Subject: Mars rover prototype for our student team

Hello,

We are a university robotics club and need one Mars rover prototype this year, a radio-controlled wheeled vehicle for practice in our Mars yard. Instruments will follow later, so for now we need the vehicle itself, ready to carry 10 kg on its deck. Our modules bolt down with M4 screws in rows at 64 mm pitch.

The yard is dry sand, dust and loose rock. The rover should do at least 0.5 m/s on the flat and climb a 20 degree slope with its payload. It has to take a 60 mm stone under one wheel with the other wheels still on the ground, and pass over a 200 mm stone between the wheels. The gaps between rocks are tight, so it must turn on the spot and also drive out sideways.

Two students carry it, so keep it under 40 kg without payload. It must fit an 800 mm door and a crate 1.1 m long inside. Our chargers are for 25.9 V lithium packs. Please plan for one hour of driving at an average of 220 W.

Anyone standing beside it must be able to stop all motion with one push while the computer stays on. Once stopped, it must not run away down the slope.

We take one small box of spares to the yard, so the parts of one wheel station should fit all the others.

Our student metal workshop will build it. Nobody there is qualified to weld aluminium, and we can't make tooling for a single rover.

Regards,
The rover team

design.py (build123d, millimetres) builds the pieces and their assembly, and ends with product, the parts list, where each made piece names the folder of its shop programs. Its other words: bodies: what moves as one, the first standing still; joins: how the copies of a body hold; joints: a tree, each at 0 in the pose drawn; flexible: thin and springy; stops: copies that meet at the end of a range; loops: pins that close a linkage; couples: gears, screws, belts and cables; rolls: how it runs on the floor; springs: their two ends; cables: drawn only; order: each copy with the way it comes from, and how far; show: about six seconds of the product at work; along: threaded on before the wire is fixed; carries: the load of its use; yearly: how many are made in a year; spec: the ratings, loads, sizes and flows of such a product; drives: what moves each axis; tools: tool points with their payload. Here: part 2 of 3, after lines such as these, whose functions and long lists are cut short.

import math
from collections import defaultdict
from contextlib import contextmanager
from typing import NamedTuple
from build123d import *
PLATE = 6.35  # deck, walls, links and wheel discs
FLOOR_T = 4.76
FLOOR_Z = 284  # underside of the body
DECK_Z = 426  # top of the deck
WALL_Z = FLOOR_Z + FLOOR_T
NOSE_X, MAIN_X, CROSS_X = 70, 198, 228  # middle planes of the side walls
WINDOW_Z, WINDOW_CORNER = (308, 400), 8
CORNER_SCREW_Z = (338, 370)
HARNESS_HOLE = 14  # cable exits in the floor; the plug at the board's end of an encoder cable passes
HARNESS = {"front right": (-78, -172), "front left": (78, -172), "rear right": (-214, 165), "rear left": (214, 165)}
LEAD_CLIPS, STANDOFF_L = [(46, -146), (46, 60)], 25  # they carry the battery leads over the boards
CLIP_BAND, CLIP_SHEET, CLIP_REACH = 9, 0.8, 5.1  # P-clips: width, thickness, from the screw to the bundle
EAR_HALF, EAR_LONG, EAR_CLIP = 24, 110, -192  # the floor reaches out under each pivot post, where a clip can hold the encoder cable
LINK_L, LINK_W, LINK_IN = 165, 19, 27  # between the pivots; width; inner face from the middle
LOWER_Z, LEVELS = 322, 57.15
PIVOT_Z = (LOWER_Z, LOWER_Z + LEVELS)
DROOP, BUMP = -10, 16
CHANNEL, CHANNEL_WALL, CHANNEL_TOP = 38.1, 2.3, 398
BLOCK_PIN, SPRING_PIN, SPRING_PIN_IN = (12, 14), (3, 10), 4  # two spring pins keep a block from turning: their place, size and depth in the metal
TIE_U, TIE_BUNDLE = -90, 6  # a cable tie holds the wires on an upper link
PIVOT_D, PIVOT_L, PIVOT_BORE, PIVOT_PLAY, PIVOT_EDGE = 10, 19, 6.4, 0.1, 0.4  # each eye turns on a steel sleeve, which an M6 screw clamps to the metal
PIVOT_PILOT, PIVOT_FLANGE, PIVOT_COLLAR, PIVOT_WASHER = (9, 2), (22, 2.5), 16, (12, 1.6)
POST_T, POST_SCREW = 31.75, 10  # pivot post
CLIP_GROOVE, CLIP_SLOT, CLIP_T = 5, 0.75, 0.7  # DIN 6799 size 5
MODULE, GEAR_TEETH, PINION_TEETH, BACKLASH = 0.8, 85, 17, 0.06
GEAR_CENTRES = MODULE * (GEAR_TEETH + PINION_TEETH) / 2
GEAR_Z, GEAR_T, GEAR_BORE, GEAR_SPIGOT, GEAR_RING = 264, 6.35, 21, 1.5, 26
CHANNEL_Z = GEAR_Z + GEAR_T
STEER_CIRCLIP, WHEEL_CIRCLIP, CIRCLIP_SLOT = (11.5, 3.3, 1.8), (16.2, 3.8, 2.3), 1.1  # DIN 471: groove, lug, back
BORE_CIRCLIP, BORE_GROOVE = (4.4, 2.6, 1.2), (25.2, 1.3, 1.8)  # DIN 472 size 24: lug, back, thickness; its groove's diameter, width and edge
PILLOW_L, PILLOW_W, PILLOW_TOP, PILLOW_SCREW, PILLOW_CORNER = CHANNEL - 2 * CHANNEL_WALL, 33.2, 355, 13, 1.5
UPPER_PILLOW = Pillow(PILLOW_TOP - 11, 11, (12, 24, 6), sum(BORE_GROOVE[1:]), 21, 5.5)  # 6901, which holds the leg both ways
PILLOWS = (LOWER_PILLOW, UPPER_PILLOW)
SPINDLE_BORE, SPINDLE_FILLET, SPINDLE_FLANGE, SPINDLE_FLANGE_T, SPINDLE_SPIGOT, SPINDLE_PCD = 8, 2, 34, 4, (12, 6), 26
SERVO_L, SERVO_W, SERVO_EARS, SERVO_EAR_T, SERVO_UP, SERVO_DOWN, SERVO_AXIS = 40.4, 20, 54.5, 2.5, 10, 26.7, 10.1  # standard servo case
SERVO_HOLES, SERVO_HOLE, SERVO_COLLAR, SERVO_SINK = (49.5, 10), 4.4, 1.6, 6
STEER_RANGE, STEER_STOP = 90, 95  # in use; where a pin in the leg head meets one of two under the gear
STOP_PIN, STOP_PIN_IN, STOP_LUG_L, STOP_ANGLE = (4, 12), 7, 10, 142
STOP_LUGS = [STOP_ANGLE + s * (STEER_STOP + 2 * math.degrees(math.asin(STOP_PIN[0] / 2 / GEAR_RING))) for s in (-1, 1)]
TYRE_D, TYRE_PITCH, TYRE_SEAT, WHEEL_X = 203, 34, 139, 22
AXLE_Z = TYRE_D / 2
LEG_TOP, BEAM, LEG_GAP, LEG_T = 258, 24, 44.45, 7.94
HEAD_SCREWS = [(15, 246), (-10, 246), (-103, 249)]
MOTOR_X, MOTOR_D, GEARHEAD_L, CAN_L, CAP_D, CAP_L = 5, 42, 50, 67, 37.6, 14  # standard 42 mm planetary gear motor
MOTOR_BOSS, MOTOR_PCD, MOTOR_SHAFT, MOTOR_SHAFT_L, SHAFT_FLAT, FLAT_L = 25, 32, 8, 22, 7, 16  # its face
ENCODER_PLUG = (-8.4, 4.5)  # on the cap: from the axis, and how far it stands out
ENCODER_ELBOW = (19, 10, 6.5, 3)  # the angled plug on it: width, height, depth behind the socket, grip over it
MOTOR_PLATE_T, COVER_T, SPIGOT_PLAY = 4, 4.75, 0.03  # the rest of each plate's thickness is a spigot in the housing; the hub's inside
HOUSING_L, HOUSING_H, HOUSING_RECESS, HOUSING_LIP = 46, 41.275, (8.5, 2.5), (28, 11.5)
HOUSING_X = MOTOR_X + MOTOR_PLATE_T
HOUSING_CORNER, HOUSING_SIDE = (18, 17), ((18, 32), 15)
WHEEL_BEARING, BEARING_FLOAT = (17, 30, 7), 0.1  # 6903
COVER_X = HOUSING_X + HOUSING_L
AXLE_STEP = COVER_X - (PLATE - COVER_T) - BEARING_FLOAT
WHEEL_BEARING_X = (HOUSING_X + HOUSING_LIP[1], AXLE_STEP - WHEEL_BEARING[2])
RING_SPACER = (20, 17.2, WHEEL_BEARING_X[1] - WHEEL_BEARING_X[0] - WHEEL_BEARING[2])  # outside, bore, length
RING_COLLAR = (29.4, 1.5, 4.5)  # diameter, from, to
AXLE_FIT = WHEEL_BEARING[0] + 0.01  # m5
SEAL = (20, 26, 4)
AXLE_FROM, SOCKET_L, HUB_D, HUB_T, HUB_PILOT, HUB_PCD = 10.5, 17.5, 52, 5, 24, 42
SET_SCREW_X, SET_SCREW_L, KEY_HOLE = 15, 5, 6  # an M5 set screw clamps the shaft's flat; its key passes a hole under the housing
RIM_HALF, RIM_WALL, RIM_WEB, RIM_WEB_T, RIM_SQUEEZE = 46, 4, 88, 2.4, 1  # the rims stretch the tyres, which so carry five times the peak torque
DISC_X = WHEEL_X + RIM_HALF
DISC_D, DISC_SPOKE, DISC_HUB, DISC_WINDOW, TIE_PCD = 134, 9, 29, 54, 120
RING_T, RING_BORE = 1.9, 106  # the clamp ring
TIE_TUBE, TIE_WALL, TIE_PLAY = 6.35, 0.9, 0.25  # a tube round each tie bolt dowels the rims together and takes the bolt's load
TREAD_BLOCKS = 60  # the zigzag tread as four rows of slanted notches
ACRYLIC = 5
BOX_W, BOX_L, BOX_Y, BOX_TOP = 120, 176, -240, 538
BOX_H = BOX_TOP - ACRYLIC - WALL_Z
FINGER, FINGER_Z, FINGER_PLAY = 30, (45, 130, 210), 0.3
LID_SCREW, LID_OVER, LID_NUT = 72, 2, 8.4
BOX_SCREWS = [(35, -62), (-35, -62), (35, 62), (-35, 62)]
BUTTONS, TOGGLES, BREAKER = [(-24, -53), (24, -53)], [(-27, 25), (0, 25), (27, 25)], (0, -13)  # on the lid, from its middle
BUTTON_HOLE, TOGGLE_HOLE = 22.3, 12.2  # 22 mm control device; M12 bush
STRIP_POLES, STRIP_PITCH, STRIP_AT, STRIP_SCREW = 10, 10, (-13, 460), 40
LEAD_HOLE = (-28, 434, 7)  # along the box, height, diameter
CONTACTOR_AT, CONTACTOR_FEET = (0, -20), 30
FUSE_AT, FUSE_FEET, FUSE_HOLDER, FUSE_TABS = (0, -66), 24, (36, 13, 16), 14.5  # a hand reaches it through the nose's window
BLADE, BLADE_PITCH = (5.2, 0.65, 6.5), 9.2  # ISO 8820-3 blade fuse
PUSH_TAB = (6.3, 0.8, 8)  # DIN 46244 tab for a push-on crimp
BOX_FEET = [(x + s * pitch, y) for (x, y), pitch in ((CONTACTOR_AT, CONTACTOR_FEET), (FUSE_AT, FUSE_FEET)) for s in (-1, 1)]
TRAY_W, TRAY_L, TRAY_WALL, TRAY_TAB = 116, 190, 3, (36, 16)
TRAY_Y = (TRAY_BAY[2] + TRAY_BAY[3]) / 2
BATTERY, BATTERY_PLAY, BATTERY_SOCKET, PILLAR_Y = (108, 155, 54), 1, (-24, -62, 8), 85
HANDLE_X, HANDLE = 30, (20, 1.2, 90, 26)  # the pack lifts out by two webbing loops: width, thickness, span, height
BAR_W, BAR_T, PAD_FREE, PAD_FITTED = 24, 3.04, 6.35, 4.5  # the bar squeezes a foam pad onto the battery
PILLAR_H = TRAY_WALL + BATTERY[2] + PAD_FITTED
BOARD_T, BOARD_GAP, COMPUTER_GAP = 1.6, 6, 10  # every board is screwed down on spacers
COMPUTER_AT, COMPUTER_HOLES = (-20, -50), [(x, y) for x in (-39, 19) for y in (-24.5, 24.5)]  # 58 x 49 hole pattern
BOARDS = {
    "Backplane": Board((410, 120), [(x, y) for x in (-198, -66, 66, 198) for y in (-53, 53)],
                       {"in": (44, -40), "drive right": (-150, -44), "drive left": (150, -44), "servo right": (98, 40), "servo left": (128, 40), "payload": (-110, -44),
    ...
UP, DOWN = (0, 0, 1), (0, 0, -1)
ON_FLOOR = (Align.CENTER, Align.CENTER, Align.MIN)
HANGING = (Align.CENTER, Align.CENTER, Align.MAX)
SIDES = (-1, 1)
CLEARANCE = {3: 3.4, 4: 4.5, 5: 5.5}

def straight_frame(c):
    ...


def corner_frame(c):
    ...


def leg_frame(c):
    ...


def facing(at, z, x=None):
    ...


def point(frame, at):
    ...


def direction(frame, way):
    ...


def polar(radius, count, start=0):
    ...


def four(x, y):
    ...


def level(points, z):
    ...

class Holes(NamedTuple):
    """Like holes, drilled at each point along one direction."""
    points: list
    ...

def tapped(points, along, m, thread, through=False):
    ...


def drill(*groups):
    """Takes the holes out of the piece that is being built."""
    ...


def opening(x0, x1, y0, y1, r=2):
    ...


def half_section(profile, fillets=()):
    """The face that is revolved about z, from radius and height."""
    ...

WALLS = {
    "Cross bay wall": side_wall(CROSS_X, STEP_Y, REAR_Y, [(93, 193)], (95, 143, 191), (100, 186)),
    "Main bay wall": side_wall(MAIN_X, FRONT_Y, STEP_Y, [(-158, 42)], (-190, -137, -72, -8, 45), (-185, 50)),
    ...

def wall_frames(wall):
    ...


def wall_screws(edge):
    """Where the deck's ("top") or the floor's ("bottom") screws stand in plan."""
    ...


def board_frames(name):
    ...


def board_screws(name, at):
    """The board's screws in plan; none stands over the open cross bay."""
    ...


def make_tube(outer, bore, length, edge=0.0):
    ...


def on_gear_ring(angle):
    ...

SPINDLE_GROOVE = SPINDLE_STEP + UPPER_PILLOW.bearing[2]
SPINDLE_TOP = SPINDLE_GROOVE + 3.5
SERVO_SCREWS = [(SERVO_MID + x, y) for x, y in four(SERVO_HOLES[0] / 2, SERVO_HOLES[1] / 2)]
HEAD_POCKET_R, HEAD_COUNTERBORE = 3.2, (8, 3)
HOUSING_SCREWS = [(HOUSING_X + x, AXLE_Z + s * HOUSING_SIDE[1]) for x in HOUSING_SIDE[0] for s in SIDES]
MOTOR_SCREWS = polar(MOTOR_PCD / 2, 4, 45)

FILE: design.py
def hub_housing_holes():
    """z runs outward along the axle, y is up."""
    corners = four(*HOUSING_CORNER)
    return [tapped(level(corners, HOUSING_L), DOWN, 3, 7), tapped(level(corners, 0), UP, 3, 8),
            *[tapped([(s * LEG_GAP / 2, k * HOUSING_SIDE[1], z) for z in HOUSING_SIDE[0] for k in SIDES], (-s, 0, 0), 4, 9.2) for s in SIDES],
            Holes([(0, -HOUSING_H / 2, SET_SCREW_X - HOUSING_X)], (0, 1, 0), KEY_HOLE, (HOUSING_H - HOUSING_LIP[0]) / 2 + 0.5)]


def make_hub_housing():
    """Both bearings slide into one bore, 30 H7, between its lip and the cover's spigot; the lip's bore, 28 H7, centres the motor plate."""
    r, (lip, seat) = WHEEL_BEARING[1] / 2, HOUSING_LIP
    with BuildPart() as housing:
        with BuildSketch():
            Rectangle(LEG_GAP, HOUSING_H)
        extrude(amount=HOUSING_L)
        revolve(half_section([(0, 0), (lip / 2 + 0.4, 0), (lip / 2, 0.4), (lip / 2, seat), (r, seat), (r, HOUSING_L - 0.4), (r + 0.4, HOUSING_L), (0, HOUSING_L)]), Axis.Z, mode=Mode.SUBTRACT)
        drill(Holes(level(MOTOR_SCREWS, 0), UP, *HOUSING_RECESS), *hub_housing_holes())
    return housing.part


def motor_plate_holes():
    return [Holes(level(four(*HOUSING_CORNER), MOTOR_PLATE_T), DOWN, CLEARANCE[3], MOTOR_PLATE_T), Holes(level(MOTOR_SCREWS, MOTOR_PLATE_T), DOWN, 4.2, MOTOR_PLATE_T)]


MOTOR_SEAT = MOTOR_BOSS + 0.02  # H7


def make_motor_plate():
    """Its bore takes the gearhead's boss, and its spigot stands in the housing, so that shaft and axle are in line."""
    with BuildPart() as plate:
        with BuildSketch():
            RectangleRounded(LEG_GAP - 0.5, HOUSING_H, 2)
        extrude(amount=MOTOR_PLATE_T)
        Cylinder((HOUSING_LIP[0] - SPIGOT_PLAY) / 2, PLATE, align=ON_FLOOR)
        drill(Holes([(0, 0, 0)], UP, MOTOR_SEAT, PLATE), Holes(level(MOTOR_SCREWS, PLATE), DOWN, HOUSING_RECESS[0], PLATE - MOTOR_PLATE_T), *motor_plate_holes())
    return plate.part


def seal_cover_holes():
    return [Holes(level(four(*HOUSING_CORNER), COVER_T), DOWN, CLEARANCE[3], COVER_T)]


def make_seal_cover():
    """Its outer face is z = 0; its spigot stands in the bearing bore, which so centres the seal."""
    with BuildPart() as cover:
        with BuildSketch():
            RectangleRounded(LEG_GAP - 0.5, HOUSING_H, 2)
        extrude(amount=COVER_T)
        Cylinder((WHEEL_BEARING[1] - SPIGOT_PLAY) / 2, PLATE, align=ON_FLOOR)
        drill(Holes([(0, 0, PLATE)], DOWN, SEAL[1], PLATE, countersink=SEAL[1] + 0.6), *seal_cover_holes())
    return cover.part


def make_bearing_spacer():
    """Between the inner rings, so that pressing the axle in doesn't load the balls; its collar centres it in the bore."""
    (outer, bore, length), (collar, low, high) = RING_SPACER, RING_COLLAR
    with BuildPart() as spacer:
        revolve(half_section([(bore / 2, 0), (outer / 2, 0), (outer / 2, low), (collar / 2, low), (collar / 2, high), (outer / 2, high), (outer / 2, length), (bore / 2, length)]), Axis.Z)
    return spacer.part


AXLE_END, AXLE_BORE, AXLE_MOUTH = DISC_X + 4, 13.5, (9, 1)
SOCKET_R, SOCKET_FLAT = MOTOR_SHAFT / 2 + 0.02, SHAFT_FLAT - MOTOR_SHAFT / 2 + 0.02  # for the motor's flatted shaft


def axle_holes():
    return [tapped(level(polar(HUB_PCD / 2, 6), DISC_X), DOWN, 5, HUB_T, through=True),
            tapped([(0, -AXLE_FIT / 2, SET_SCREW_X)], (0, 1, 0), 5, AXLE_FIT / 2 - SOCKET_FLAT + 0.2, through=True)]


def make_axle():
    """z is the leg's x. Its own bearings carry the wheel; the motor's shaft, clamped on its flat in the steel socket, carries torque only."""
    r, groove, flange = AXLE_FIT / 2, WHEEL_BEARING_X[0], DISC_X - HUB_T
    pilot, root = HUB_PILOT / 2 - 0.03, WHEEL_CIRCLIP[0] / 2
    with BuildPart() as axle:
        revolve(half_section([(0, AXLE_FROM), (r - 0.5, AXLE_FROM), (r, AXLE_FROM + 0.5), (r, groove - CIRCLIP_SLOT), (root, groove - CIRCLIP_SLOT), (root, groove), (r, groove),
                              (r, AXLE_STEP), (SEAL[0] / 2 - 0.4, AXLE_STEP), (SEAL[0] / 2, AXLE_STEP + 0.4), (SEAL[0] / 2, flange), (HUB_D / 2, flange), (HUB_D / 2, DISC_X),
                              (pilot, DISC_X), (pilot, AXLE_END - 0.5), (pilot - 0.5, AXLE_END), (AXLE_BORE / 2, AXLE_END), (AXLE_BORE / 2, AXLE_FROM + SOCKET_L),
                              (0, AXLE_FROM + SOCKET_L)]), Axis.Z)
        with BuildSketch(Plane.XY.offset(AXLE_FROM)):
            Circle(SOCKET_R)
            split(bisect_by=Plane.XZ.offset(SOCKET_FLAT), keep=Keep.BOTTOM)
        extrude(amount=SOCKET_L, mode=Mode.SUBTRACT)
        drill(Holes([(0, 0, AXLE_FROM)], UP, *AXLE_MOUTH), *axle_holes())
    return axle.part


BUNG_L = 8


def make_bung(small, large):  # shuts a bore against dust
    with BuildPart() as bung:
        Cone(small / 2, large / 2, BUNG_L, align=ON_FLOOR)
    return bung.part


def make_drive_motor():
    """The gearhead's face is z = 0; can and encoder cap run toward -z."""
    r, bore, can, end = MOTOR_D / 2, MOTOR_SHAFT / 2 + 0.05, -GEARHEAD_L, -GEARHEAD_L - CAN_L
    with BuildPart() as motor:
        revolve(half_section([(8, -8), (8, -4), (bore, -4), (bore, 2.5), (MOTOR_BOSS / 2, 2.5), (MOTOR_BOSS / 2, 0), (r, 0), (r, can + 0.5), (r - 0.5, can), (r - 0.1, can - 0.5),
                              (r - 0.1, end + 1), (r - 1, end), (CAP_D / 2, end), (CAP_D / 2, end - CAP_L + 1), (CAP_D / 2 - 1, end - CAP_L), (0, end - CAP_L), (0, -8)]), Axis.Z)
        with Locations(*[(s * 5, r, end - 3) for s in SIDES]):  # terminals
            Box(0.8, 10, 4.8)
        with Locations((0, ENCODER_PLUG[0], end - CAP_L)):
            Box(15, 5, ENCODER_PLUG[1], align=HANGING)
        drill(Holes(level(MOTOR_SCREWS, 0), DOWN, 4, 8))
    return motor.part


def make_encoder_plug():
    """Angled: it grips the motor's socket, whose face is z = 0, and its cable leaves it toward +y, close to the cap."""
    width, high, deep, grip = ENCODER_ELBOW
    with BuildPart() as plug:
        with Locations((0, 0, grip)):
            Box(width, high, deep + grip, align=HANGING)
            Box(15, 5, grip, align=HANGING, mode=Mode.SUBTRACT)
    return plug.part


def make_motor_shaft():
    with BuildPart() as shaft:
        with Locations((0, 0, -7.9)):
            Cylinder(MOTOR_SHAFT / 2, MOTOR_SHAFT_L + 7.9, align=ON_FLOOR)
            Cylinder(7.9, 3.8, align=ON_FLOOR)  # the last stage's carrier
        chamfer(shaft.edges().group_by(Axis.Z)[-1], 0.4)
        with Locations((0, -SHAFT_FLAT, MOTOR_SHAFT_L)):
            Box(MOTOR_SHAFT, MOTOR_SHAFT, FLAT_L, align=HANGING, mode=Mode.SUBTRACT)
    return shaft.part


# ================================================================ wheel
def wheel_disc_holes():
    return [Holes(level(polar(HUB_PCD / 2, 6), PLATE), DOWN, CLEARANCE[5], PLATE), tapped(level(polar(TIE_PCD / 2, 6), PLATE), DOWN, 4, PLATE, through=True),
            Holes([(0, 0, PLATE)], DOWN, HUB_PILOT, PLATE, reamed=True)]


def make_wheel_disc():
    with BuildSketch() as windows:
        Circle(DISC_WINDOW)
        RegularPolygon(DISC_HUB, 6, major_radius=False, mode=Mode.SUBTRACT)
        with PolarLocations(0, 3):
            Rectangle(DISC_D, DISC_SPOKE, mode=Mode.SUBTRACT)
        fillet(windows.vertices(), 3.5)
    with BuildPart() as disc:
        with BuildSketch():
            Circle(DISC_D / 2)
            add(windows.sketch, mode=Mode.SUBTRACT)
        extrude(amount=PLATE)
        drill(*wheel_disc_holes())
    return disc.part


def make_clamp_ring():  # under the heads of the tie bolts
    with BuildPart() as ring:
        with BuildSketch():
            Circle(DISC_D / 2)
            Circle(RING_BORE / 2, mode=Mode.SUBTRACT)
            with PolarLocations(TIE_PCD / 2, 6):
                Circle(CLEARANCE[4] / 2, mode=Mode.SUBTRACT)
        extrude(amount=RING_T)
    return ring.part


BEAD, BEAD_RISE = 9, 3.5  # half the tyre's flat seat; its slanted shoulders


def make_rim(outside, length):
    """A rim ring that starts under the middle of a tyre, with a web there and a boss for each tie bolt."""
    inner = TYRE_SEAT / 2 - RIM_WALL
    with BuildPart() as rim:
        revolve(half_section([(RIM_WEB / 2, 0), *outside, (inner, length), (inner, RIM_WEB_T), (RIM_WEB / 2, RIM_WEB_T)]), Axis.Z)
        with BuildSketch():
            with PolarLocations(TIE_PCD / 2 + 2, 6):
                SlotOverall(16, 12)
            Circle(inner + 1, mode=Mode.INTERSECT)
        extrude(amount=length)
        drill(Holes(level(polar(TIE_PCD / 2, 6), 0), UP, TIE_TUBE + TIE_PLAY, length))
    return rim.part


def make_middle_rim():
    r = TYRE_SEAT / 2 + RIM_SQUEEZE
    return make_rim([(r, 0), (r, BEAD), (r + BEAD_RISE, BEAD + BEAD_RISE), (r + BEAD_RISE, TYRE_PITCH - BEAD - BEAD_RISE), (r, TYRE_PITCH - BEAD), (r, TYRE_PITCH)], TYRE_PITCH)


def make_end_rim():
    r, seat, edge = TYRE_SEAT / 2 + RIM_SQUEEZE, RIM_HALF - TYRE_PITCH, TYRE_PITCH / 2
    return make_rim([(r, 0), (r, BEAD), (r + BEAD_RISE, BEAD + BEAD_RISE), (r + BEAD_RISE, edge - 1), (r + BEAD_RISE - 1, edge), (DISC_D / 2 + 0.8, edge),
                     (DISC_D / 2 + 0.3, edge - 0.5), (DISC_D / 2 + 0.3, seat)], seat)


def make_tie_tube():
    return make_tube(TIE_TUBE, TIE_TUBE - 2 * TIE_WALL, 2 * RIM_HALF)


def make_tyre():
    """A solid wheelchair tyre with a zigzag tread."""
    seat, r, half = TYRE_SEAT / 2, TYRE_D / 2, TYRE_PITCH / 2 - 0.1
    crown = r - half
    with BuildPart() as tyre:
        with BuildSketch(Plane.XZ):
            with BuildLine():
                Polyline((seat + BEAD_RISE + 1.5, -BEAD - BEAD_RISE - 1.5), (seat, -BEAD), (seat, BEAD), (seat + BEAD_RISE + 1.5, BEAD + BEAD_RISE + 1.5))
                for s in SIDES:
                    TangentArc((crown, s * half), (seat + BEAD_RISE + 1.5, s * (BEAD + BEAD_RISE + 1.5)), tangent=(-1, 0))
                ThreePointArc((crown, -half), (r, 0), (crown, half))
            make_face()
            with Locations((crown, 0)):
                with PolarLocations(half, 2, -27, 108):
                    Rectangle(2.4, 1, mode=Mode.SUBTRACT)
        revolve(axis=Axis.Z)
        with PolarLocations(crown, TREAD_BLOCKS):
            with Locations(*[Rot(0, tilt, 0) * Pos(half, shift, 0) * Rot(slant, 0, 0) for tilt, shift, slant in ((-42, 0, 30), (-13, 2.5, -35), (13, -2.5, 35), (42, 0, -30))]):
                Box(2.8, 2.6, 6, mode=Mode.SUBTRACT)
    return tyre.part


# ================================================================ switch box
def make_box_side():
    """x runs along the box, y up from the floor."""
    with BuildPart() as side:
        with BuildSketch():
            Rectangle(BOX_L, BOX_H, align=(Align.CENTER, Align.MIN))
            with Locations(*[(s * (BOX_L - ACRYLIC) / 2, y) for s in SIDES for y in FINGER_Z]):
                Rectangle(ACRYLIC, FINGER + FINGER_PLAY, mode=Mode.SUBTRACT)
            with Locations(*[(s * BOX_L / 4, ACRYLIC / 2) for s in SIDES]):
                Rectangle(FINGER + FINGER_PLAY, ACRYLIC, mode=Mode.SUBTRACT)
            with Locations(*[(s * LID_SCREW, BOX_H) for s in SIDES]):  # T-slots for the lid's nuts
                Rectangle(CLEARANCE[3], 2 * (LID_NUT + 4.5), mode=Mode.SUBTRACT)
                with Locations((0, 2.4 - LID_NUT)):
                    Rectangle(5.7, 3.6, align=(Align.CENTER, Align.MAX), mode=Mode.SUBTRACT)
            with Locations(*[(STRIP_AT[0] + s * STRIP_SCREW, STRIP_AT[1] - WALL_Z) for s in SIDES]):
                Circle(1.8, mode=Mode.SUBTRACT)
            with Locations((LEAD_HOLE[0], LEAD_HOLE[1] - WALL_Z)):
                Circle(LEAD_HOLE[2] / 2, mode=Mode.SUBTRACT)
        extrude(amount=ACRYLIC)
    return side.part


def make_box_end():
    with BuildPart() as end:
        with BuildSketch():
            Rectangle(BOX_W - 2 * ACRYLIC, BOX_H, align=(Align.CENTER, Align.MIN))
            with Locations(*[(0, y) for y in FINGER_Z]):
                Rectangle(BOX_W, FINGER)
            opening(-42, 42, WINDOW_Z[0] + 4 - WALL_Z, WINDOW_Z[1] - WALL_Z, 6)
        extrude(amount=ACRYLIC)
    return end.part


def make_box_base():
    with BuildPart() as base:
        with BuildSketch():
            Rectangle(BOX_W - 2 * ACRYLIC, BOX_L - 2 * ACRYLIC)
            with Locations(*[(0, s * BOX_L / 4) for s in SIDES]):
                Rectangle(BOX_W, FINGER)
            with Locations(*BOX_SCREWS, *BOX_FEET):
                Circle(CLEARANCE[4] / 2, mode=Mode.SUBTRACT)
        extrude(amount=ACRYLIC)
    return base.part


def make_box_lid():
    with BuildPart() as lid:
        with BuildSketch():
            RectangleRounded(BOX_W + 2 * LID_OVER, BOX_L + 2 * LID_OVER, 4)
            for spots, d in ((BUTTONS, BUTTON_HOLE), (TOGGLES + [BREAKER], TOGGLE_HOLE), (four((BOX_W - ACRYLIC) / 2, LID_SCREW), 3.6)):
                with Locations(*spots):
                    Circle(d / 2, mode=Mode.SUBTRACT)
        extrude(amount=ACRYLIC)
    return lid.part


def make_button_body():
    """The panel's front is z = 0, here and on the other switches."""
    with BuildPart() as body:
        Cylinder(14.75, 11, align=ON_FLOOR)
        fillet(body.edges().group_by(Axis.Z)[-1], 1.2)
        Cylinder(11, 13, align=HANGING)
        drill(Holes([(0, 0, 11)], DOWN, 18.2, 12))
    return body.part


def make_button_head():
    with BuildPart() as head:
        with Locations((0, 0, 17)):
            Cylinder(20, 7, align=ON_FLOOR)
            fillet(head.edges().group_by(Axis.Z)[-1], 3)
            Cylinder(9, 13, align=HANGING)
    return head.part


def make_button_nut():
    with BuildPart() as nut:
        with BuildSketch():
            Circle(14.5)
            Circle(11, mode=Mode.SUBTRACT)
            with PolarLocations(14.5, 8):
                Circle(1.4, mode=Mode.SUBTRACT)
        extrude(amount=6)
    return nut.part


def make_button_contacts():
    with BuildPart() as contacts:
        with BuildSketch(Plane.XY.offset(-13)):
            RectangleRounded(29.5, 29.5, 2)
        extrude(amount=-6)
        with Locations((-7, 0, -19), (7, 0, -19)):
            Box(13.7, 38, 28, align=HANGING)
        drill(Holes(level(four(7, 14), -47), UP, 6, 3))  # terminal screws
    return contacts.part


def make_switch_case(width, length, depth):
    with BuildPart() as case:
        with BuildSketch(Plane.XY.offset(-ACRYLIC)):
            RectangleRounded(width, length, 1.5)
        extrude(amount=-depth)
        with Locations((0, 0, -ACRYLIC)):
            Cylinder(6, 10, align=ON_FLOOR)
        with Locations(*[(0, s * (length / 2 - 4), -ACRYLIC - depth) for s in SIDES]):
            Box(*PUSH_TAB, align=HANGING)
        drill(Holes([(0, 0, 5)], DOWN, 5, 6))
    return case.part


def make_toggle_case():
    return make_switch_case(17.5, 29, 20)


def make_toggle_lever():
    with BuildPart() as lever:
        with BuildSketch(Plane.XY.offset(5)):
            RectangleRounded(11, 7, 3)
        extrude(amount=19)
        fillet(lever.edges().group_by(Axis.Z)[-1], 1.5)
        with Locations((0, 0, 5)):
            Cylinder(2.5, 6, align=HANGING)
    return lever.part


def make_breaker_case():
    return make_switch_case(19, 34, 55)


def make_breaker_knob():
    with BuildPart() as knob:
        with Locations((0, 0, 5)):
            Cylinder(11, 4, align=ON_FLOOR)
            Box(21, 5, 10, align=ON_FLOOR)
            Cylinder(2.5, 6, align=HANGING)
    return knob.part


STRIP_W, STRIP_TAB_Z = 19, 3.7


def make_terminal_strip():
    """The leads push onto its tabs, so that no driver is needed in the box."""
    with BuildPart() as strip:
        Box(STRIP_POLES * STRIP_PITCH - 3, 6, 2.5, align=ON_FLOOR)
        with GridLocations(STRIP_PITCH, 1, STRIP_POLES, 1):
            Box(4, STRIP_W, 7.4, align=ON_FLOOR)
            with Locations(*[(0, s * (STRIP_W + PUSH_TAB[2] - 2) / 2, STRIP_TAB_Z) for s in SIDES]):
                Box(PUSH_TAB[0], PUSH_TAB[2] + 2, PUSH_TAB[1])
            with Locations((0, -6), (0, 6)):
                Cylinder(3.4, 14, align=ON_FLOOR)
        poles = [(STRIP_PITCH * (k - (STRIP_POLES - 1) / 2), y, 14) for k in range(STRIP_POLES) for y in (-6, 6)]
        drill(Holes(poles, DOWN, 4.8, 4), Holes([(s * STRIP_SCREW, 0, 2.5) for s in SIDES], DOWN, 3.2, 2.5))
    return strip.part


def make_contactor():
    with BuildPart() as contactor:
        with BuildSketch():
            SlotCenterToCenter(2 * CONTACTOR_FEET, 14)
            with Locations((-CONTACTOR_FEET, 0), (CONTACTOR_FEET, 0)):
                Circle(CLEARANCE[4] / 2, mode=Mode.SUBTRACT)
        extrude(amount=3)
        Cylinder(21, 52, align=ON_FLOOR)
        with Locations((-11, 0, 52), (11, 0, 52)):  # main studs
            Cylinder(3, 12, align=ON_FLOOR)
        with Locations((-5, -14, 52), (5, -14, 52)):  # coil tabs
            Box(4.8, 0.8, 8, align=ON_FLOOR)
    return contactor.part


def make_fuse_holder():
    with BuildPart() as holder:
        with BuildSketch():
            SlotCenterToCenter(2 * FUSE_FEET, 10)
            with Locations((-FUSE_FEET, 0), (FUSE_FEET, 0)):
                Circle(CLEARANCE[4] / 2, mode=Mode.SUBTRACT)
        extrude(amount=3)
        Box(*FUSE_HOLDER, align=ON_FLOOR)
        with Locations(*[Location((s * FUSE_TABS, 0, FUSE_HOLDER[2]), (0, 0, 90)) for s in SIDES]):
            Box(*PUSH_TAB, align=ON_FLOOR)
        with Locations(*[(s * BLADE_PITCH / 2, 0, FUSE_HOLDER[2]) for s in SIDES]):  # its spring clips
            Box(*BLADE[:2], BLADE[2] + 1, align=HANGING, mode=Mode.SUBTRACT)
    return holder.part


def make_blade_fuse():
    with BuildPart() as fuse:
        with BuildSketch():
            RectangleRounded(19.1, 5.1, 1)
        extrude(amount=12.3)
        with GridLocations(BLADE_PITCH, 1, 2, 1):
            Box(*BLADE, align=HANGING)
    return fuse.part


# ================================================================ battery tray and boards
def make_battery_tray():
    height, wall = DECK_Z - WALL_Z, TRAY_WALL
    with BuildPart() as tray:
        with BuildSketch():
            RectangleRounded(TRAY_W, TRAY_L, 4)
        extrude(amount=height)
        with BuildSketch(Plane.XY.offset(wall)):
            RectangleRounded(BATTERY[0] + BATTERY_PLAY, TRAY_L - 2 * wall, 4 - wall)
            with Locations(*[(0, s * (PILLAR_Y + 3)) for s in SIDES]):  # pillars for the battery bar
                RectangleRounded(14, 20, 4, mode=Mode.SUBTRACT)
        extrude(amount=PILLAR_H - wall, mode=Mode.SUBTRACT)
        with BuildSketch(Plane.XY.offset(PILLAR_H)):
            RectangleRounded(TRAY_W - 2 * wall, TRAY_L - 2 * wall, 4 - wall)
        extrude(amount=height, mode=Mode.SUBTRACT)
        with Locations(Pos(0, (wall - TRAY_L) / 2, height), Pos((wall - TRAY_W) / 2, -40, height) * Rot(0, 0, 90)):  # lifting tabs
            Box(TRAY_TAB[0], wall, TRAY_TAB[1], align=ON_FLOOR)
            with Locations((0, 0, TRAY_TAB[1] / 2)):
                Cylinder(1.5, wall, rotation=(90, 0, 0), mode=Mode.SUBTRACT)
        with BuildSketch(Plane.XZ.offset(TRAY_L / 2)):  # way out for the leads
            Polygon((-38, 66), (-10, 66), (-10, 96), (-24, 110), (-38, 96), align=None)
        extrude(amount=-wall, mode=Mode.SUBTRACT)
        drill(Holes([(0, s * PILLAR_Y, 0) for s in SIDES], UP, CLEARANCE[4], PILLAR_H))
    return tray.part


def make_battery():
    with BuildPart() as battery:
        Box(*BATTERY, align=ON_FLOOR)
        fillet(battery.edges(), 3)
        with Locations((*BATTERY_SOCKET[:2], BATTERY[2])):  # XT60 socket, through which it is also charged
            Box(15.6, 8, BATTERY_SOCKET[2], align=ON_FLOOR)
        width, thick, span, high = HANDLE
        with BuildSketch(*[Plane.YZ.offset(s * HANDLE_X) for s in SIDES]):
            with Locations((0, BATTERY[2])):
                SlotOverall(span, 2 * high)
                SlotOverall(span - 2 * thick, 2 * (high - thick), mode=Mode.SUBTRACT)
        extrude(amount=width / 2, both=True)
    return battery.part


def make_battery_pad():
    with BuildPart() as pad:
        Box(19, BATTERY[1] - 15, PAD_FITTED, align=ON_FLOOR)
    return pad.part


def make_battery_bar():
    with BuildPart() as bar:
        with BuildSketch():
            RectangleRounded(BAR_W, 2 * PILLAR_Y + 12, 4)
            with Locations((0, -PILLAR_Y), (0, PILLAR_Y)):
                Circle(CLEARANCE[4] / 2, mode=Mode.SUBTRACT)
        extrude(amount=BAR_T)
    return bar.part


def board_holes(name):
    carried = [(COMPUTER_AT[0] + x, COMPUTER_AT[1] + y) for x, y in COMPUTER_HOLES]
    return BOARDS[name].holes + carried * (name == "Control board")


def make_board(name):
    with BuildPart() as board:
        with BuildSketch():
            Rectangle(*BOARDS[name].size)
            with Locations(*board_holes(name)):
                Circle(1.6, mode=Mode.SUBTRACT)
        extrude(amount=BOARD_T)
    return board.part


def make_backplane():
    return make_board("Backplane")


def make_drive_board():
    return make_board("Drive board")


def make_control_board():
    return make_board("Control board")


def make_regulator_board():
    return make_board("Regulator board")


def make_computer():
    with BuildPart() as computer:
        with BuildSketch():
            RectangleRounded(85, 56, 3)
            with Locations(*COMPUTER_HOLES):
                Circle(2.75 / 2, mode=Mode.SUBTRACT)
        extrude(amount=BOARD_T)
        with Locations((0, 0, BOARD_T)):
            with Locations(*[(34, y) for y in (-18, 0, 18)]):  # network and USB sockets
                Box(18, 14, 14, align=ON_FLOOR)
            with Locations((-10, 24.5)):  # pin header
                Box(50, 5, 8, align=ON_FLOOR)
            with Locations(*[(-18 + 3 * k, 0) for k in range(6)]):  # heat sink
                Box(1.2, 16, 9, align=ON_FLOOR)
    return computer.part


# ================================================================ standard parts
def make_cap_screw(m, length):  # ISO 4762
    head, key = {3: (5.5, 2.5), 4: (7, 3), 5: (8.5, 4)}[m]
    with BuildPart() as screw:
        revolve(half_section([(0, -length), (0.38 * m, -length), (m / 2, 0.12 * m - length), (m / 2, 0), (head / 2, 0), (head / 2, 0.9 * m), (0.45 * head, m), (0, m)]), Axis.Z)
        with BuildSketch(Plane.XY.offset(m)):
            RegularPolygon(key / 2, 6, major_radius=False)
        extrude(amount=-0.55 * m, mode=Mode.SUBTRACT)
    return screw.part


def make_button_screw(m, length):  # ISO 7380
    head, key, high = {2.5: (4.7, 1.5), 3: (5.7, 2), 4: (7.6, 2.5), 5: (9.5, 3), 6: (10.5, 4)}[m] + (0.55 * m,)
    with BuildPart() as screw:
        revolve(half_section([(0, -length), (0.38 * m, -length), (m / 2, 0.12 * m - length), (m / 2, 0), (head / 2, 0), (head / 2, 0.2 * high), (0.42 * head, 0.65 * high),
                              (0.24 * head, high), (0, high)]), Axis.Z)
        with BuildSketch(Plane.XY.offset(high)):
            RegularPolygon(key / 2, 6, major_radius=False)
        extrude(amount=-0.6 * high, mode=Mode.SUBTRACT)
    return screw.part


def make_sunk_screw(m, length):  # ISO 10642
    with BuildPart() as screw:
        revolve(half_section([(0, -length), (0.4 * m, -length), (m / 2, 0.1 * m - length), (m / 2, -0.62 * m), (1.12 * m, 0), (0, 0)]), Axis.Z)
        with BuildSketch():
            RegularPolygon({3: 2, 5: 3}[m] / 2, 6, major_radius=False)
        extrude(amount=-0.37 * m, mode=Mode.SUBTRACT)
    return screw.part


def make_set_screw(m, length):  # ISO 4026
    with BuildPart() as screw:
        revolve(half_section([(0, -length), (0.38 * m, -length), (m / 2, 0.12 * m - length), (m / 2, 0), (0, 0)]), Axis.Z)
        with BuildSketch():
            RegularPolygon(m / 4, 6, major_radius=False)
        extrude(amount=-0.39 * m, mode=Mode.SUBTRACT)
    return screw.part


def make_dowel(d, length):  # ISO 8734
    with BuildPart() as pin:
        Cylinder(d / 2, length, align=ON_FLOOR)
        chamfer(pin.edges().filter_by(GeomType.CIRCLE), 0.3)
    return pin.part


def make_spring_pin():  # ISO 8752
    d, length = SPRING_PIN
    with BuildPart() as pin:
        add(make_tube(d, 0.6 * d, length, 0.3))
        with Locations((0, -d / 2)):
            Box(0.36, d, length, align=ON_FLOOR, mode=Mode.SUBTRACT)
    return pin.part


def make_flange_nut():  # DIN 6923 M6, without its teeth
    with BuildPart() as nut:
        with BuildSketch():
            RegularPolygon(5, 6, major_radius=False)
        extrude(amount=6)
        revolve(half_section([(0, 0), (7.1, 0), (7.1, 1.1), (5, 2), (0, 2)]), Axis.Z)
        Hole(3)
    return nut.part


def make_nut(m, flats, height):
    with BuildPart() as nut:
        with BuildSketch():
            RegularPolygon(flats / 2, 6, major_radius=False)
        extrude(amount=height)
        Hole(m / 2)
    return nut.part


def make_lock_nut(m):  # ISO 10511
    flats, body, height = {2.5: (5, 2, 2.75), 3: (5.5, 2.4, 4)}[m]
    with BuildPart() as nut:
        with BuildSketch():
            RegularPolygon(flats / 2, 6, major_radius=False)
        extrude(amount=body)
        with Locations((0, 0, body)):
            Cone(0.47 * flats, 0.4 * flats, height - body, align=ON_FLOOR)
        Hole(m / 2)
    return nut.part


def make_standoff():
    with BuildPart() as standoff:
        with BuildSketch():
            RegularPolygon(3.5, 6, major_radius=False)
        extrude(amount=STANDOFF_L)
        Cylinder(2, 5, align=HANGING)
        drill(Holes([(0, 0, STANDOFF_L)], DOWN, 4, 8))
    return standoff.part


def clip_axis(bundle):
    """Where the bundle runs through a P-clip, along x."""
    return 0, CLIP_REACH + bundle / 2, CLIP_SHEET + bundle / 2


def make_p_clip(bundle):
    """Its screw stands on the z axis."""
    with BuildPart() as clip:
        with BuildSketch():
            Circle(CLIP_BAND / 2)
            Rectangle(CLIP_BAND, clip_axis(bundle)[1], align=(Align.CENTER, Align.MIN))
        extrude(amount=2 * CLIP_SHEET)
        Hole(CLEARANCE[4] / 2)
        with Locations(Location(clip_axis(bundle), (0, 90, 0))):
            Cylinder(bundle / 2 + CLIP_SHEET - 0.02, CLIP_BAND)
            Hole(bundle / 2)
    return clip.part


def make_cable_tie():
    """Drawn tight round a link, which lies from x = 0, and round the wires beside it."""
    half, far = LINK_W / 2, PLATE + TIE_BUNDLE
    inside = [(0, -half), (PLATE, -half), (far, -TIE_BUNDLE / 2), (far, TIE_BUNDLE / 2), (PLATE, half), (0, half)]
    with BuildPart() as tie:
        with BuildSketch():
            Polygon(*inside, align=None)
            offset(amount=1)
            Polygon(*inside, align=None, mode=Mode.SUBTRACT)
        extrude(amount=1.25, both=True)
        with Locations((-2.2, 0)):
            Box(3.6, 4.5, 4.5)
    return tie.part


def make_bush(bore, outer, length, flange, thick):
    """The flange's underside is z = 0."""
    r, end = bore / 2 + 0.01, thick - length
    with BuildPart() as bush:
        revolve(half_section([(r, end), (outer / 2 - 0.3, end), (outer / 2, end + 0.5), (outer / 2, 0), (flange / 2, 0), (flange / 2, thick), (r, thick)]), Axis.Z)
    return bush.part


def make_inner_ring(size):
    bore, outer, width = size
    return make_tube(bore + 0.32 * (outer - bore), bore, width)


def make_outer_ring(size):
    """With its balls and seals, which stand back from the faces."""
    bore, outer, width = size
    inner, land = (bore + 0.32 * (outer - bore)) / 2 + 0.05, outer / 2 - 0.16 * (outer - bore)
    with BuildPart() as ring:
        revolve(half_section([(inner, 0.3), (land, 0.3), (land, 0), (outer / 2, 0), (outer / 2, width), (land, width), (land, width - 0.3), (inner, width - 0.3)]), Axis.Z)
    return ring.part


def make_wheel_seal():
    bore, outer, width = SEAL[0], SEAL[1] + 0.2, SEAL[2]  # moulded oversize
    with BuildPart() as seal:
        revolve(half_section([(outer / 2, 0), (outer / 2, width), (bore / 2 + 0.6, width), (bore / 2 - 0.4, 1), (bore / 2 + 0.5, 0.8), (bore / 2 + 1.5, width - 1), (outer / 2 - 1, width - 1),
                              (outer / 2 - 1, 0)]), Axis.Z)
    return seal.part


def make_circlip(groove, lug, back):  # DIN 471, 1 mm thick
    with BuildPart() as clip:
        with BuildSketch():
            with Locations((0, 0.2 * back)):
                Circle(groove / 2 + 0.8 * back)
            with Locations((0, -0.3 * groove)):
                Rectangle(10.1, groove, align=(Align.CENTER, Align.MAX))
            Circle(groove / 2 + lug, mode=Mode.INTERSECT)
            Circle(groove / 2, mode=Mode.SUBTRACT)
            Rectangle(3.3, 2 * groove, align=(Align.CENTER, Align.MAX), mode=Mode.SUBTRACT)
            with Locations(*[(s * 3.35, -math.sqrt((groove / 2 + lug - 1.7) ** 2 - 3.35**2)) for s in SIDES]):
                Circle(0.85, mode=Mode.SUBTRACT)
        extrude(amount=1)
    return clip.part


def make_bore_circlip():  # DIN 472, open toward -y
    r, (lug, back, thick) = BORE_GROOVE[0] / 2, BORE_CIRCLIP
    with BuildPart() as clip:
        with BuildSketch():
            Circle(r)
            with Locations((0, -0.2 * back)):
                Circle(r - 0.8 * back, mode=Mode.SUBTRACT)
            Rectangle(13.2, r, align=(Align.CENTER, Align.MAX))
            Circle(r, mode=Mode.INTERSECT)
            Circle(r - lug, mode=Mode.SUBTRACT)
            Rectangle(5.2, 2 * r, align=(Align.CENTER, Align.MAX), mode=Mode.SUBTRACT)
            with PolarLocations(r - lug / 2, 2, -116, 104):
                Circle(1, mode=Mode.SUBTRACT)
        extrude(amount=thick)
    return clip.part


def make_grommet():
    r = HARNESS_HOLE / 2
    with BuildPart() as grommet:
        revolve(half_section([(3, -1.5), (r + 1, -1.5), (r + 2, 0), (r, 0), (r, FLOOR_T), (r + 0.8, FLOOR_T), (r - 0.5, FLOOR_T + 2), (3, FLOOR_T + 2)]), Axis.Z)
    return grommet.part


def make_e_clip():  # DIN 6799, open toward +x
    with BuildPart() as clip:
        with BuildSketch():
            Circle(5.5)
            Circle(CLIP_GROOVE / 2, mode=Mode.SUBTRACT)
            Polygon((0, -2.05), (2, -2.05), (6, -3), (6, 3), (2, 2.05), (0, 2.05), align=None, mode=Mode.SUBTRACT)
        extrude(amount=CLIP_T)
    return clip.part


# ================================================================ where each copy stands, and the order of assembly
# Screws in tapped metal take medium threadlocker, but none near the acrylic; nuts that carry load have a nylon insert or a serrated flange.
# The pivot screws take 8 N m and clamp only metal; the axles' set screws take 4 N m. Gear teeth are greased.
PLACES, BODIES, STEPS = defaultdict(list), defaultdict(list, body=[]), [[]]
JOINS, JOINTS, STOPS, LOOPS, COUPLES, SPRINGS, DRIVES, TYRES = [], [], [], [], [], [], [], {}

class Site(NamedTuple):
    """A frame on one body. Pieces are placed in it, and directions are given in it."""
    body: str
    frame: Location

    def within(self, frame):
        return Site(self.body, self.frame * frame)

    def at(self, *spot):
        return list(point(self.frame, spot))

    def way(self, *way):
        return list(direction(self.frame, way))

    def place(self, piece, *places):
        names = [f"{piece}-{len(PLACES[piece]) + k + 1}" for k in range(len(places))]
        PLACES[piece] += [self.frame * at for at in places]
        BODIES[self.body] += names
        return names

    def step(self, copies, way=None, travel=0, **more):
        STEPS[-1].append({"put": copies, **({"from": self.way(*way), "travel": travel} if way else {}), **more})
        return copies

    def add(self, piece, places, way=None, travel=0, **more):
        return self.step(self.place(piece, *places), way, travel, **more)

    def screw(self, piece, points, way):
        """The heads bear at the points, and the screws come from `way`."""
        return self.add(piece, [facing(p, way) for p in points], way, int(piece.rsplit("x", 1)[1]) + 5)


@contextmanager
def group(name):
    """What is added inside is built aside first."""
    STEPS.append([])
    yield ["@" + name]
    STEPS[0].append({"group": name, "steps": STEPS.pop()})


def join(first, second, how):
    JOINS.extend([a, b, how] for a in first for b in second)


def joint(name, kind, on, moves, at, axis, **more):
    JOINTS.append({"name": name, "type": kind, "on": on.body, "moves": moves.body, "at": at, "axis": axis, **more})


def up_by(*heights):
    return [Pos(0, 0, z) for z in heights]


BODY = Site("body", Location())
BOX = BODY.within(Pos(0, BOX_Y))
LID = BOX.within(Pos(0, 0, BOX_TOP))
STRIP = BOX.within(facing((ACRYLIC - BOX_W / 2, *STRIP_AT), (1, 0, 0), (0, 1, 0)))
OUT, IN = (1, 0, 0), (-1, 0, 0)


def build_frame():
    BODY.add("Floor", up_by(FLOOR_Z))
    for name, wall in WALLS.items():
        BODY.add(name, wall_frames(wall), UP, 150)
        for x, y, a in wall.places:
            for along in wall.through:
                outside = 1 if y > 0 else -1
                side = {"Step wall": 1 if along == MAIN_X else -1, "Front bulkhead": 1 if along == NOSE_X else -1,
                        "Rear bulkhead": 1 if abs(along) == CROSS_X else -1}.get(name, outside)
                BODY.screw("Cap screw M3x12", [(-along if a else along, y + side * PLATE / 2, z) for z in CORNER_SCREW_Z], (0, side, 0))
    BODY.screw("Button screw M3x12", level(wall_screws("bottom"), FLOOR_Z), DOWN)
    join(BODY.add("Grommet", [Pos(x, y, FLOOR_Z) for x, y in HARNESS.values()], DOWN, 15), ["Floor-1"], "snap")


def fit_boards(name):
    z = BOARDS[name].z
    for at in board_frames(name):
        spots, board = board_screws(name, at), BODY.within(at)
        BODY.add("Board spacer", [Pos(x, y, z) for x, y in spots], UP, 150)
        if name == "Control board":
            holes = board_holes(name)[-4:]
            with group("computer") as computer:
                board.add(name, [Pos()])
                board.add("Computer spacer", [Pos(x, y, BOARD_T) for x, y in holes], UP, 10)
                board.add("Computer", [Pos(*COMPUTER_AT, BOARD_T + COMPUTER_GAP)], UP, 10)
                board.screw("Button screw M2.5x16", level(holes, 2 * BOARD_T + COMPUTER_GAP), UP)
                board.add("Lock nut M2.5", [facing(p, DOWN) for p in level(holes, 0)], DOWN, 10)
            board.step(computer, UP, 150)
        else:
            board.add(name, [Pos()], UP, 150)
        BODY.screw("Button screw M3x12", level(spots, z + BOARD_GAP + BOARD_T), UP)


def fit_battery():
    tray = BODY.within(Pos(0, TRAY_Y, WALL_Z))
    tray.add("Battery tray", [Pos()], UP, 150)
    tray.add("Battery", up_by(TRAY_WALL), UP, 160)
    pad = tray.add("Battery pad", up_by(PILLAR_H - PAD_FITTED), UP, 110)
    join(pad, tray.add("Battery bar", up_by(PILLAR_H), UP, 110), "glue")
    tray.screw("Cap screw M4x70", [(0, s * PILLAR_Y, PILLAR_H + BAR_T) for s in SIDES], UP)


def lead_clip(at):
    return BODY.within(Location((*at, WALL_Z + STANDOFF_L), (0, 0, 90)))


def fit_lead_clips():
    for at in LEAD_CLIPS:
        BODY.add("Standoff", [Pos(*at, WALL_Z)], UP, 150)
        lead_clip(at).add("Lead clip", [Pos()], UP, 120)
        lead_clip(at).screw("Button screw M4x8", [(0, 0, 2 * CLIP_SHEET)], UP)


class Module(NamedTuple):
    """The moving bodies of one corner."""
    base: Site
    arm: Site
    upright: Site
    leg: Site
    pinion: Site
    wheel: Site


def module(c):
    corner, leg = corner_frame(c), leg_frame(c)
    mesh = 180 + GEAR_TEETH / PINION_TEETH * (c.steered + 180)
    return Module(Site("body", corner), Site(f"{c.name} arm", corner), Site(f"{c.name} upright", corner), Site(f"{c.name} leg", leg),
                  Site(f"{c.name} pinion", leg * Location((-GEAR_CENTRES, 0, 0), (0, 0, mesh))), Site(f"{c.name} wheel", leg * facing((0, 0, AXLE_Z), OUT, (0, 1, 0))))


def fit_bearing(size, housed, turning, z, way, travel):
    """The outer ring sits in one body, the inner ring turns with another."""
    rings = housed.place(f"Bearing {size} outer ring", Pos(0, 0, z)), turning.place(f"Bearing {size} inner ring", Pos(0, 0, z))
    housed.step(rings[0] + rings[1], way, travel)
    return rings


def pivot(site, u, s, z):
    """On the side of the upright or of the post; x points away from the link."""
    return site.within(facing((u, s * CHANNEL / 2, z), (0, s, 0), IN if u else OUT))


def fit_pivot_sleeves(site, u, metal):
    for seat in [pivot(site, u, s, z) for s in SIDES for z in PIVOT_Z]:
        join(seat.add("Pivot sleeve", [Pos()], UP, 10), metal, "press")
        join(seat.add("Spring pin", [Pos(BLOCK_PIN[0], k * BLOCK_PIN[1], -SPRING_PIN_IN) for k in SIDES], UP, 10), metal, "press")


def build_upright(c, m):
    """Gives the gear and its two stop lugs."""
    up, turning = m.upright, Site(m.leg.body, m.upright.frame)
    upright = up.add("Upright", up_by(CHANNEL_Z))
    for name, size, pillow in zip(("Lower", "Upper"), (6902, 6901), PILLOWS):
        with group(f"{c.name} {name.lower()} bearing") as bearing:
            block = up.add(f"{name} bearing block", up_by(pillow.z))
            join(fit_bearing(size, up, turning, pillow.z + pillow.sunk, DOWN, 15)[0], block, "press")
            if pillow == UPPER_PILLOW:
                join(up.add("Bore circlip", up_by(pillow.z + pillow.sunk - BORE_CIRCLIP[2]), DOWN, 10), block, "snap")
        up.step(bearing, OUT, 45)
        up.screw("Button screw M3x8", [(-CHANNEL / 2, s * PILLOW_SCREW, pillow.z + pillow.screws) for s in SIDES], IN)
        for s in SIDES:
            up.screw("Button screw M3x8", [(PILLOW_SCREW, s * CHANNEL / 2, pillow.z + pillow.screws)], (0, s, 0))
    straight = Site(up.body, straight_frame(c))
    with group(f"{c.name} gear") as geared:
        gear = straight.add("Steering gear", up_by(GEAR_Z))
        lugs = straight.add("Stop lug", [Pos(*on_gear_ring(a), CHANNEL_Z - STOP_LUG_L) for a in STOP_LUGS], DOWN, 10)
        join(lugs, gear, "press")
    up.step(geared, DOWN, 15)
    up.screw("Countersunk screw M3x12", level(four(PILLOW_SCREW, PILLOW_SCREW), GEAR_Z), DOWN)
    fit_pivot_sleeves(up, 0, upright)
    return gear, lugs


def wired_link(c):
    """The side of the upper link that is nearer to the bulkhead's window."""
    return -c.sx * c.sy


def build_linkage(c, m):
    across = m.base.way(0, -1, 0)
    joint(f"{c.name} suspension", "hinge", m.base, m.arm, m.base.at(-LINK_L, 0, LOWER_Z), across, range=[DROOP, BUMP], holds_by="load")
    joint(f"{c.name} knuckle", "hinge", m.arm, m.upright, m.base.at(0, 0, LOWER_Z), across, range=[-BUMP, -DROOP])
    for s, letter in zip(SIDES, "ab"):
        upper = Site(f"{c.name} upper link {letter}", m.base.frame)
        joint(upper.body, "hinge", m.base, upper, m.base.at(-LINK_L, s * LINK_IN, PIVOT_Z[1]), across, range=[DROOP, BUMP])
        LOOPS.append({"between": [upper.body, m.upright.body], "at": m.base.at(0, s * LINK_IN, PIVOT_Z[1]), "axis": across})
        for site, piece, z in ((m.arm, "Lower link", PIVOT_Z[0]), (upper, "Upper link", PIVOT_Z[1])):
            with group(f"{c.name} bushed {piece.lower()} {letter}") as bushed:
                link = site.add(piece, [facing((0, s * LINK_IN, z), (0, s, 0), OUT)])
                join(site.add("Bush", [facing((u, s * LINK_IN, z), (0, -s, 0)) for u in (0, -LINK_L)], (0, -s, 0), 15), link, "press")
                pivot(m.upright, 0, s, z).add("Outer pivot block", [Pos()], OUT, 35)
                pivot(m.base, -LINK_L, s, z).add("Inner pivot block", [Pos()], OUT, 35)
            site.step(bushed, (0, s, 0), 25)
        if s == wired_link(c):
            join(upper.add("Cable tie", [facing((TIE_U, s * LINK_IN, PIVOT_Z[1]), OUT, (0, s, 0))], in_place="tied"), link, "tie")
        if s < 0:
            with group(f"{c.name} post") as post:
                fit_pivot_sleeves(m.base, -LINK_L, m.base.add("Pivot post", [Pos(-LINK_L, 0, WALL_Z)]))
            m.base.step(post, (0, 1, 0), 25)
        for site, u, screw in ((m.upright, 0, "Button screw M6x30"), (m.base, -LINK_L, "Button screw M6x35")):
            site.add("Washer M6", [facing((u, s * (CHANNEL / 2 + PIVOT_L), z), (0, s, 0)) for z in PIVOT_Z], (0, s, 0), 10)
            site.screw(screw, [(u, s * (CHANNEL / 2 + PIVOT_L + PIVOT_WASHER[1]), z) for z in PIVOT_Z], (0, s, 0))
        nuts = [facing((0, s * (CHANNEL / 2 - CHANNEL_WALL), z), (0, -s, 0), OUT) for z in PIVOT_Z]
        m.upright.add("Flange nut M6", nuts, path=[m.base.way(0, -s * 8, 0), m.base.way(30, 0, 0)])


def build_hub(c, m):
    hub, wheel, inner = Site(m.leg.body, m.wheel.frame), m.wheel, []
    housing = hub.add("Hub housing", up_by(HOUSING_X))
    for z in WHEEL_BEARING_X:
        if inner:
            wheel.add("Bearing spacer", up_by(WHEEL_BEARING_X[0] + WHEEL_BEARING[2]), UP, 45)
        inner += fit_bearing(6903, hub, wheel, z, UP, 50)[1]
    with group(f"{c.name} sealed cover") as sealed:
        cover = hub.add("Seal cover", [Location((0, 0, COVER_X + COVER_T), (180, 0, 0))])
        join(hub.add("Wheel seal", up_by(COVER_X + COVER_T - SEAL[2]), DOWN, 15), cover, "press")
    hub.step(sealed, UP, 15)
    hub.screw("Button screw M3x10", level(four(*HOUSING_CORNER), COVER_X + COVER_T), UP)
    axle = wheel.add("Axle", [Pos()], UP, 60)
    join(inner, axle, "press")
    join(wheel.add("Axle circlip", up_by(WHEEL_BEARING_X[0] - 1), DOWN, 20), axle, "snap")
    join(wheel.add("Axle bung", up_by(AXLE_FROM + SOCKET_L), UP, 55), axle, "press")
    with group(f"{c.name} motor") as motor:
        parts = hub.step(hub.place("Drive motor", Pos(0, 0, MOTOR_X)) + wheel.place("Drive motor shaft", Pos(0, 0, MOTOR_X)))
        hub.add("Motor plate", up_by(MOTOR_X), UP, 35)
        hub.screw("Button screw M4x10", level(MOTOR_SCREWS, HOUSING_X), UP)
    hub.step(motor, DOWN, 35)
    hub.screw("Cap screw M3x10", level(four(*HOUSING_CORNER), MOTOR_X), DOWN)
    socket = MOTOR_X - GEARHEAD_L - CAN_L - CAP_L - ENCODER_PLUG[1]
    join(hub.add("Encoder plug", [Pos(0, ENCODER_PLUG[0], socket)], DOWN, 15), parts[:1], "press")
    wheel.add("Set screw M5x5", [facing((0, MOTOR_SHAFT / 2 - SHAFT_FLAT - SET_SCREW_L, SET_SCREW_X), (0, -1, 0))], (0, -1, 0), 25)
    join(hub.add("Housing bung", [facing((0, BUNG_L - 2 - HOUSING_H / 2, SET_SCREW_X), (0, -1, 0))], (0, -1, 0), 15), housing, "press")
    joint(wheel.body, "hinge", hub, wheel, hub.at(0, 0, WHEEL_X), hub.way(0, 0, c.sx))  # positive drives forward
    DRIVES.append({"joint": wheel.body, "by": parts, "rated": 5, "peak": 12, "speed": 360})


def build_head(c, m, gear, lugs):
    """Gives the spindle."""
    leg, ears = m.leg, LEG_TOP - SERVO_SINK
    head = leg.add("Leg head", up_by(LEG_TOP))
    pin = leg.add("Stop pin", [Pos(*on_gear_ring(STOP_ANGLE), LEG_TOP - STOP_PIN_IN)], UP, 15)
    join(pin, head, "press")
    spindle = leg.add("Spindle", up_by(LEG_TOP), UP, 15)
    leg.screw("Cap screw M4x25", level(polar(SPINDLE_PCD / 2, 4), LEG_TOP - BEAM + HEAD_COUNTERBORE[1]), DOWN)
    servo = leg.step(leg.place("Steering servo", Pos(-GEAR_CENTRES, 0, ears)) + m.pinion.place("Steering servo output", Pos(0, 0, ears)), UP, 45)
    leg.add("Washer M3", [Pos(x, y, ears + SERVO_EAR_T) for x, y in SERVO_SCREWS], UP, 15)
    leg.screw("Button screw M3x8", level(SERVO_SCREWS, ears + SERVO_EAR_T + 0.5), UP)
    pinion = m.pinion.add("Steering pinion", up_by(GEAR_Z), UP, 15)
    m.pinion.screw("Button screw M3x8", [(0, 0, CHANNEL_Z)], UP)
    steering = f"{c.name} steering"
    joint(steering, "hinge", m.upright, leg, leg.at(0, 0, GEAR_Z), list(UP), range=[s * STEER_STOP - c.steered for s in SIDES])
    STOPS.extend({"joint": steering, "at": s * STEER_STOP - c.steered, "between": [*pin, lug]} for s, lug in zip(SIDES, lugs))
    joint(m.pinion.body, "hinge", leg, m.pinion, m.pinion.at(0, 0, GEAR_Z), list(UP))
    COUPLES.append({"follows": m.pinion.body, "drive": steering, "ratio": GEAR_TEETH / PINION_TEETH, "between": pinion + gear})
    DRIVES.append({"joint": steering, "by": servo, "rated": 5.5, "peak": 16, "speed": 72})
    return spindle


def build_wheel(c, m):
    wheel, centres = m.wheel, [WHEEL_X + k * TYRE_PITCH for k in (1, 0, -1)]
    wheel.add("Wheel disc", up_by(DISC_X))
    wheel.add("End rim", up_by(centres[0]), DOWN, 20)
    wheel.add("Tie tube", [Pos(x, y, WHEEL_X - RIM_HALF) for x, y in polar(TIE_PCD / 2, 6)], DOWN, 20)
    tyres = wheel.add("Tyre", up_by(centres[0]), DOWN, 100)
    for z in centres[1:]:
        wheel.add("Middle rim", up_by(z), DOWN, 90)
        tyres = tyres + wheel.add("Tyre", up_by(z), DOWN, 70)
    wheel.add("End rim", [Location((0, 0, centres[-1]), (180, 0, 0))], DOWN, 30)
    ring = WHEEL_X - RIM_HALF - RING_T
    wheel.add("Clamp ring", up_by(ring), DOWN, 15)
    wheel.screw("Cap screw M4x100", level(polar(TIE_PCD / 2, 6), ring), DOWN)
    TYRES[wheel.body] = tyres


def body_side(c):
    """The side of the leg that faces the body when the wheel stands straight."""
    return -c.sx * c.sy


def ear_clip(c):
    """Under the floor; the encoder cable leaves it toward the steering axis."""
    return BODY.within(corner_frame(c) * facing((EAR_CLIP, 0, FLOOR_Z), DOWN, OUT))


def leg_clips(c):
    """The P-clips under the leg head's screws, as piece, screw, side and frame: two for the motor wires, then one for the encoder cable."""
    def clip(piece, k, side, along):
        x, z = HEAD_SCREWS[k]
        return piece, k, side, module(c).leg.within(facing((x, side * (LEG_GAP / 2 + LEG_T), z), (0, side, 0), along))
    s, level_run = body_side(c), (c.side, 0, 0)
    encoder = clip("Cable clip", 2, s, (0, 0, -s))
    second = 1 if encoder[1:3] == (2, c.side) else 2
    return [clip("Wire clip", 0, c.side, (-c.side, 0, 0)), clip("Wire clip", second, c.side, level_run), encoder]


def build_corner(c):
    m = module(c)
    with group(f"{c.name} corner") as corner:
        gear, lugs = build_upright(c, m)
        build_linkage(c, m)
        with group(f"{c.name} head") as head:
            spindle = build_head(c, m, gear, lugs)
        with group(f"{c.name} leg unit") as leg:
            build_hub(c, m)
            for s in SIDES:
                m.leg.add("Leg plate", [facing((0, s * (LEG_GAP + LEG_T) / 2 + LEG_T / 2, 0), (0, -1, 0), OUT)], (0, s, 0), 30)
                m.leg.screw("Button screw M4x16", [(x, s * (LEG_GAP / 2 + LEG_T), z) for x, z in HOUSING_SCREWS], (0, s, 0))
            m.leg.step(head, UP, 45)
            clipped = []
            for piece, k, side, site in leg_clips(c):
                site.add(piece, [Pos()], UP, 15)
                clipped.append((k, side))
            for s in SIDES:
                faces = [LEG_GAP / 2 + LEG_T + 2 * CLIP_SHEET * ((k, s) in clipped) for k in range(len(HEAD_SCREWS))]
                m.leg.screw("Button screw M4x16", [(x, s * y, z) for (x, z), y in zip(HEAD_SCREWS, faces)], (0, s, 0))
        m.leg.step(leg, DOWN, 110)
        join(m.leg.add("Spindle circlip", up_by(LEG_TOP + SPINDLE_GROOVE), path=[[0, 0, 8], m.base.way(35, 0, 0)]), spindle, "snap")
        join(m.leg.add("Cable bush", up_by(LEG_TOP + SPINDLE_TOP), UP, 55), spindle, "press")
        with group(f"{c.name} wheel unit") as wheel:
            build_wheel(c, m)
        m.wheel.step(wheel, UP, 120)
        m.wheel.screw("Button screw M5x12", level(polar(HUB_PCD / 2, 3), DISC_X + PLATE), UP)
    m.base.step(corner, OUT, 60)
    m.base.screw("Cap screw M5x12", [(-LINK_L + s * POST_SCREW, 0, FLOOR_Z) for s in SIDES], DOWN)
    ear_clip(c).add("Cable clip", [Pos()], UP, 15)
    ear_clip(c).screw("Button screw M4x8", [(0, 0, 2 * CLIP_SHEET)], UP)
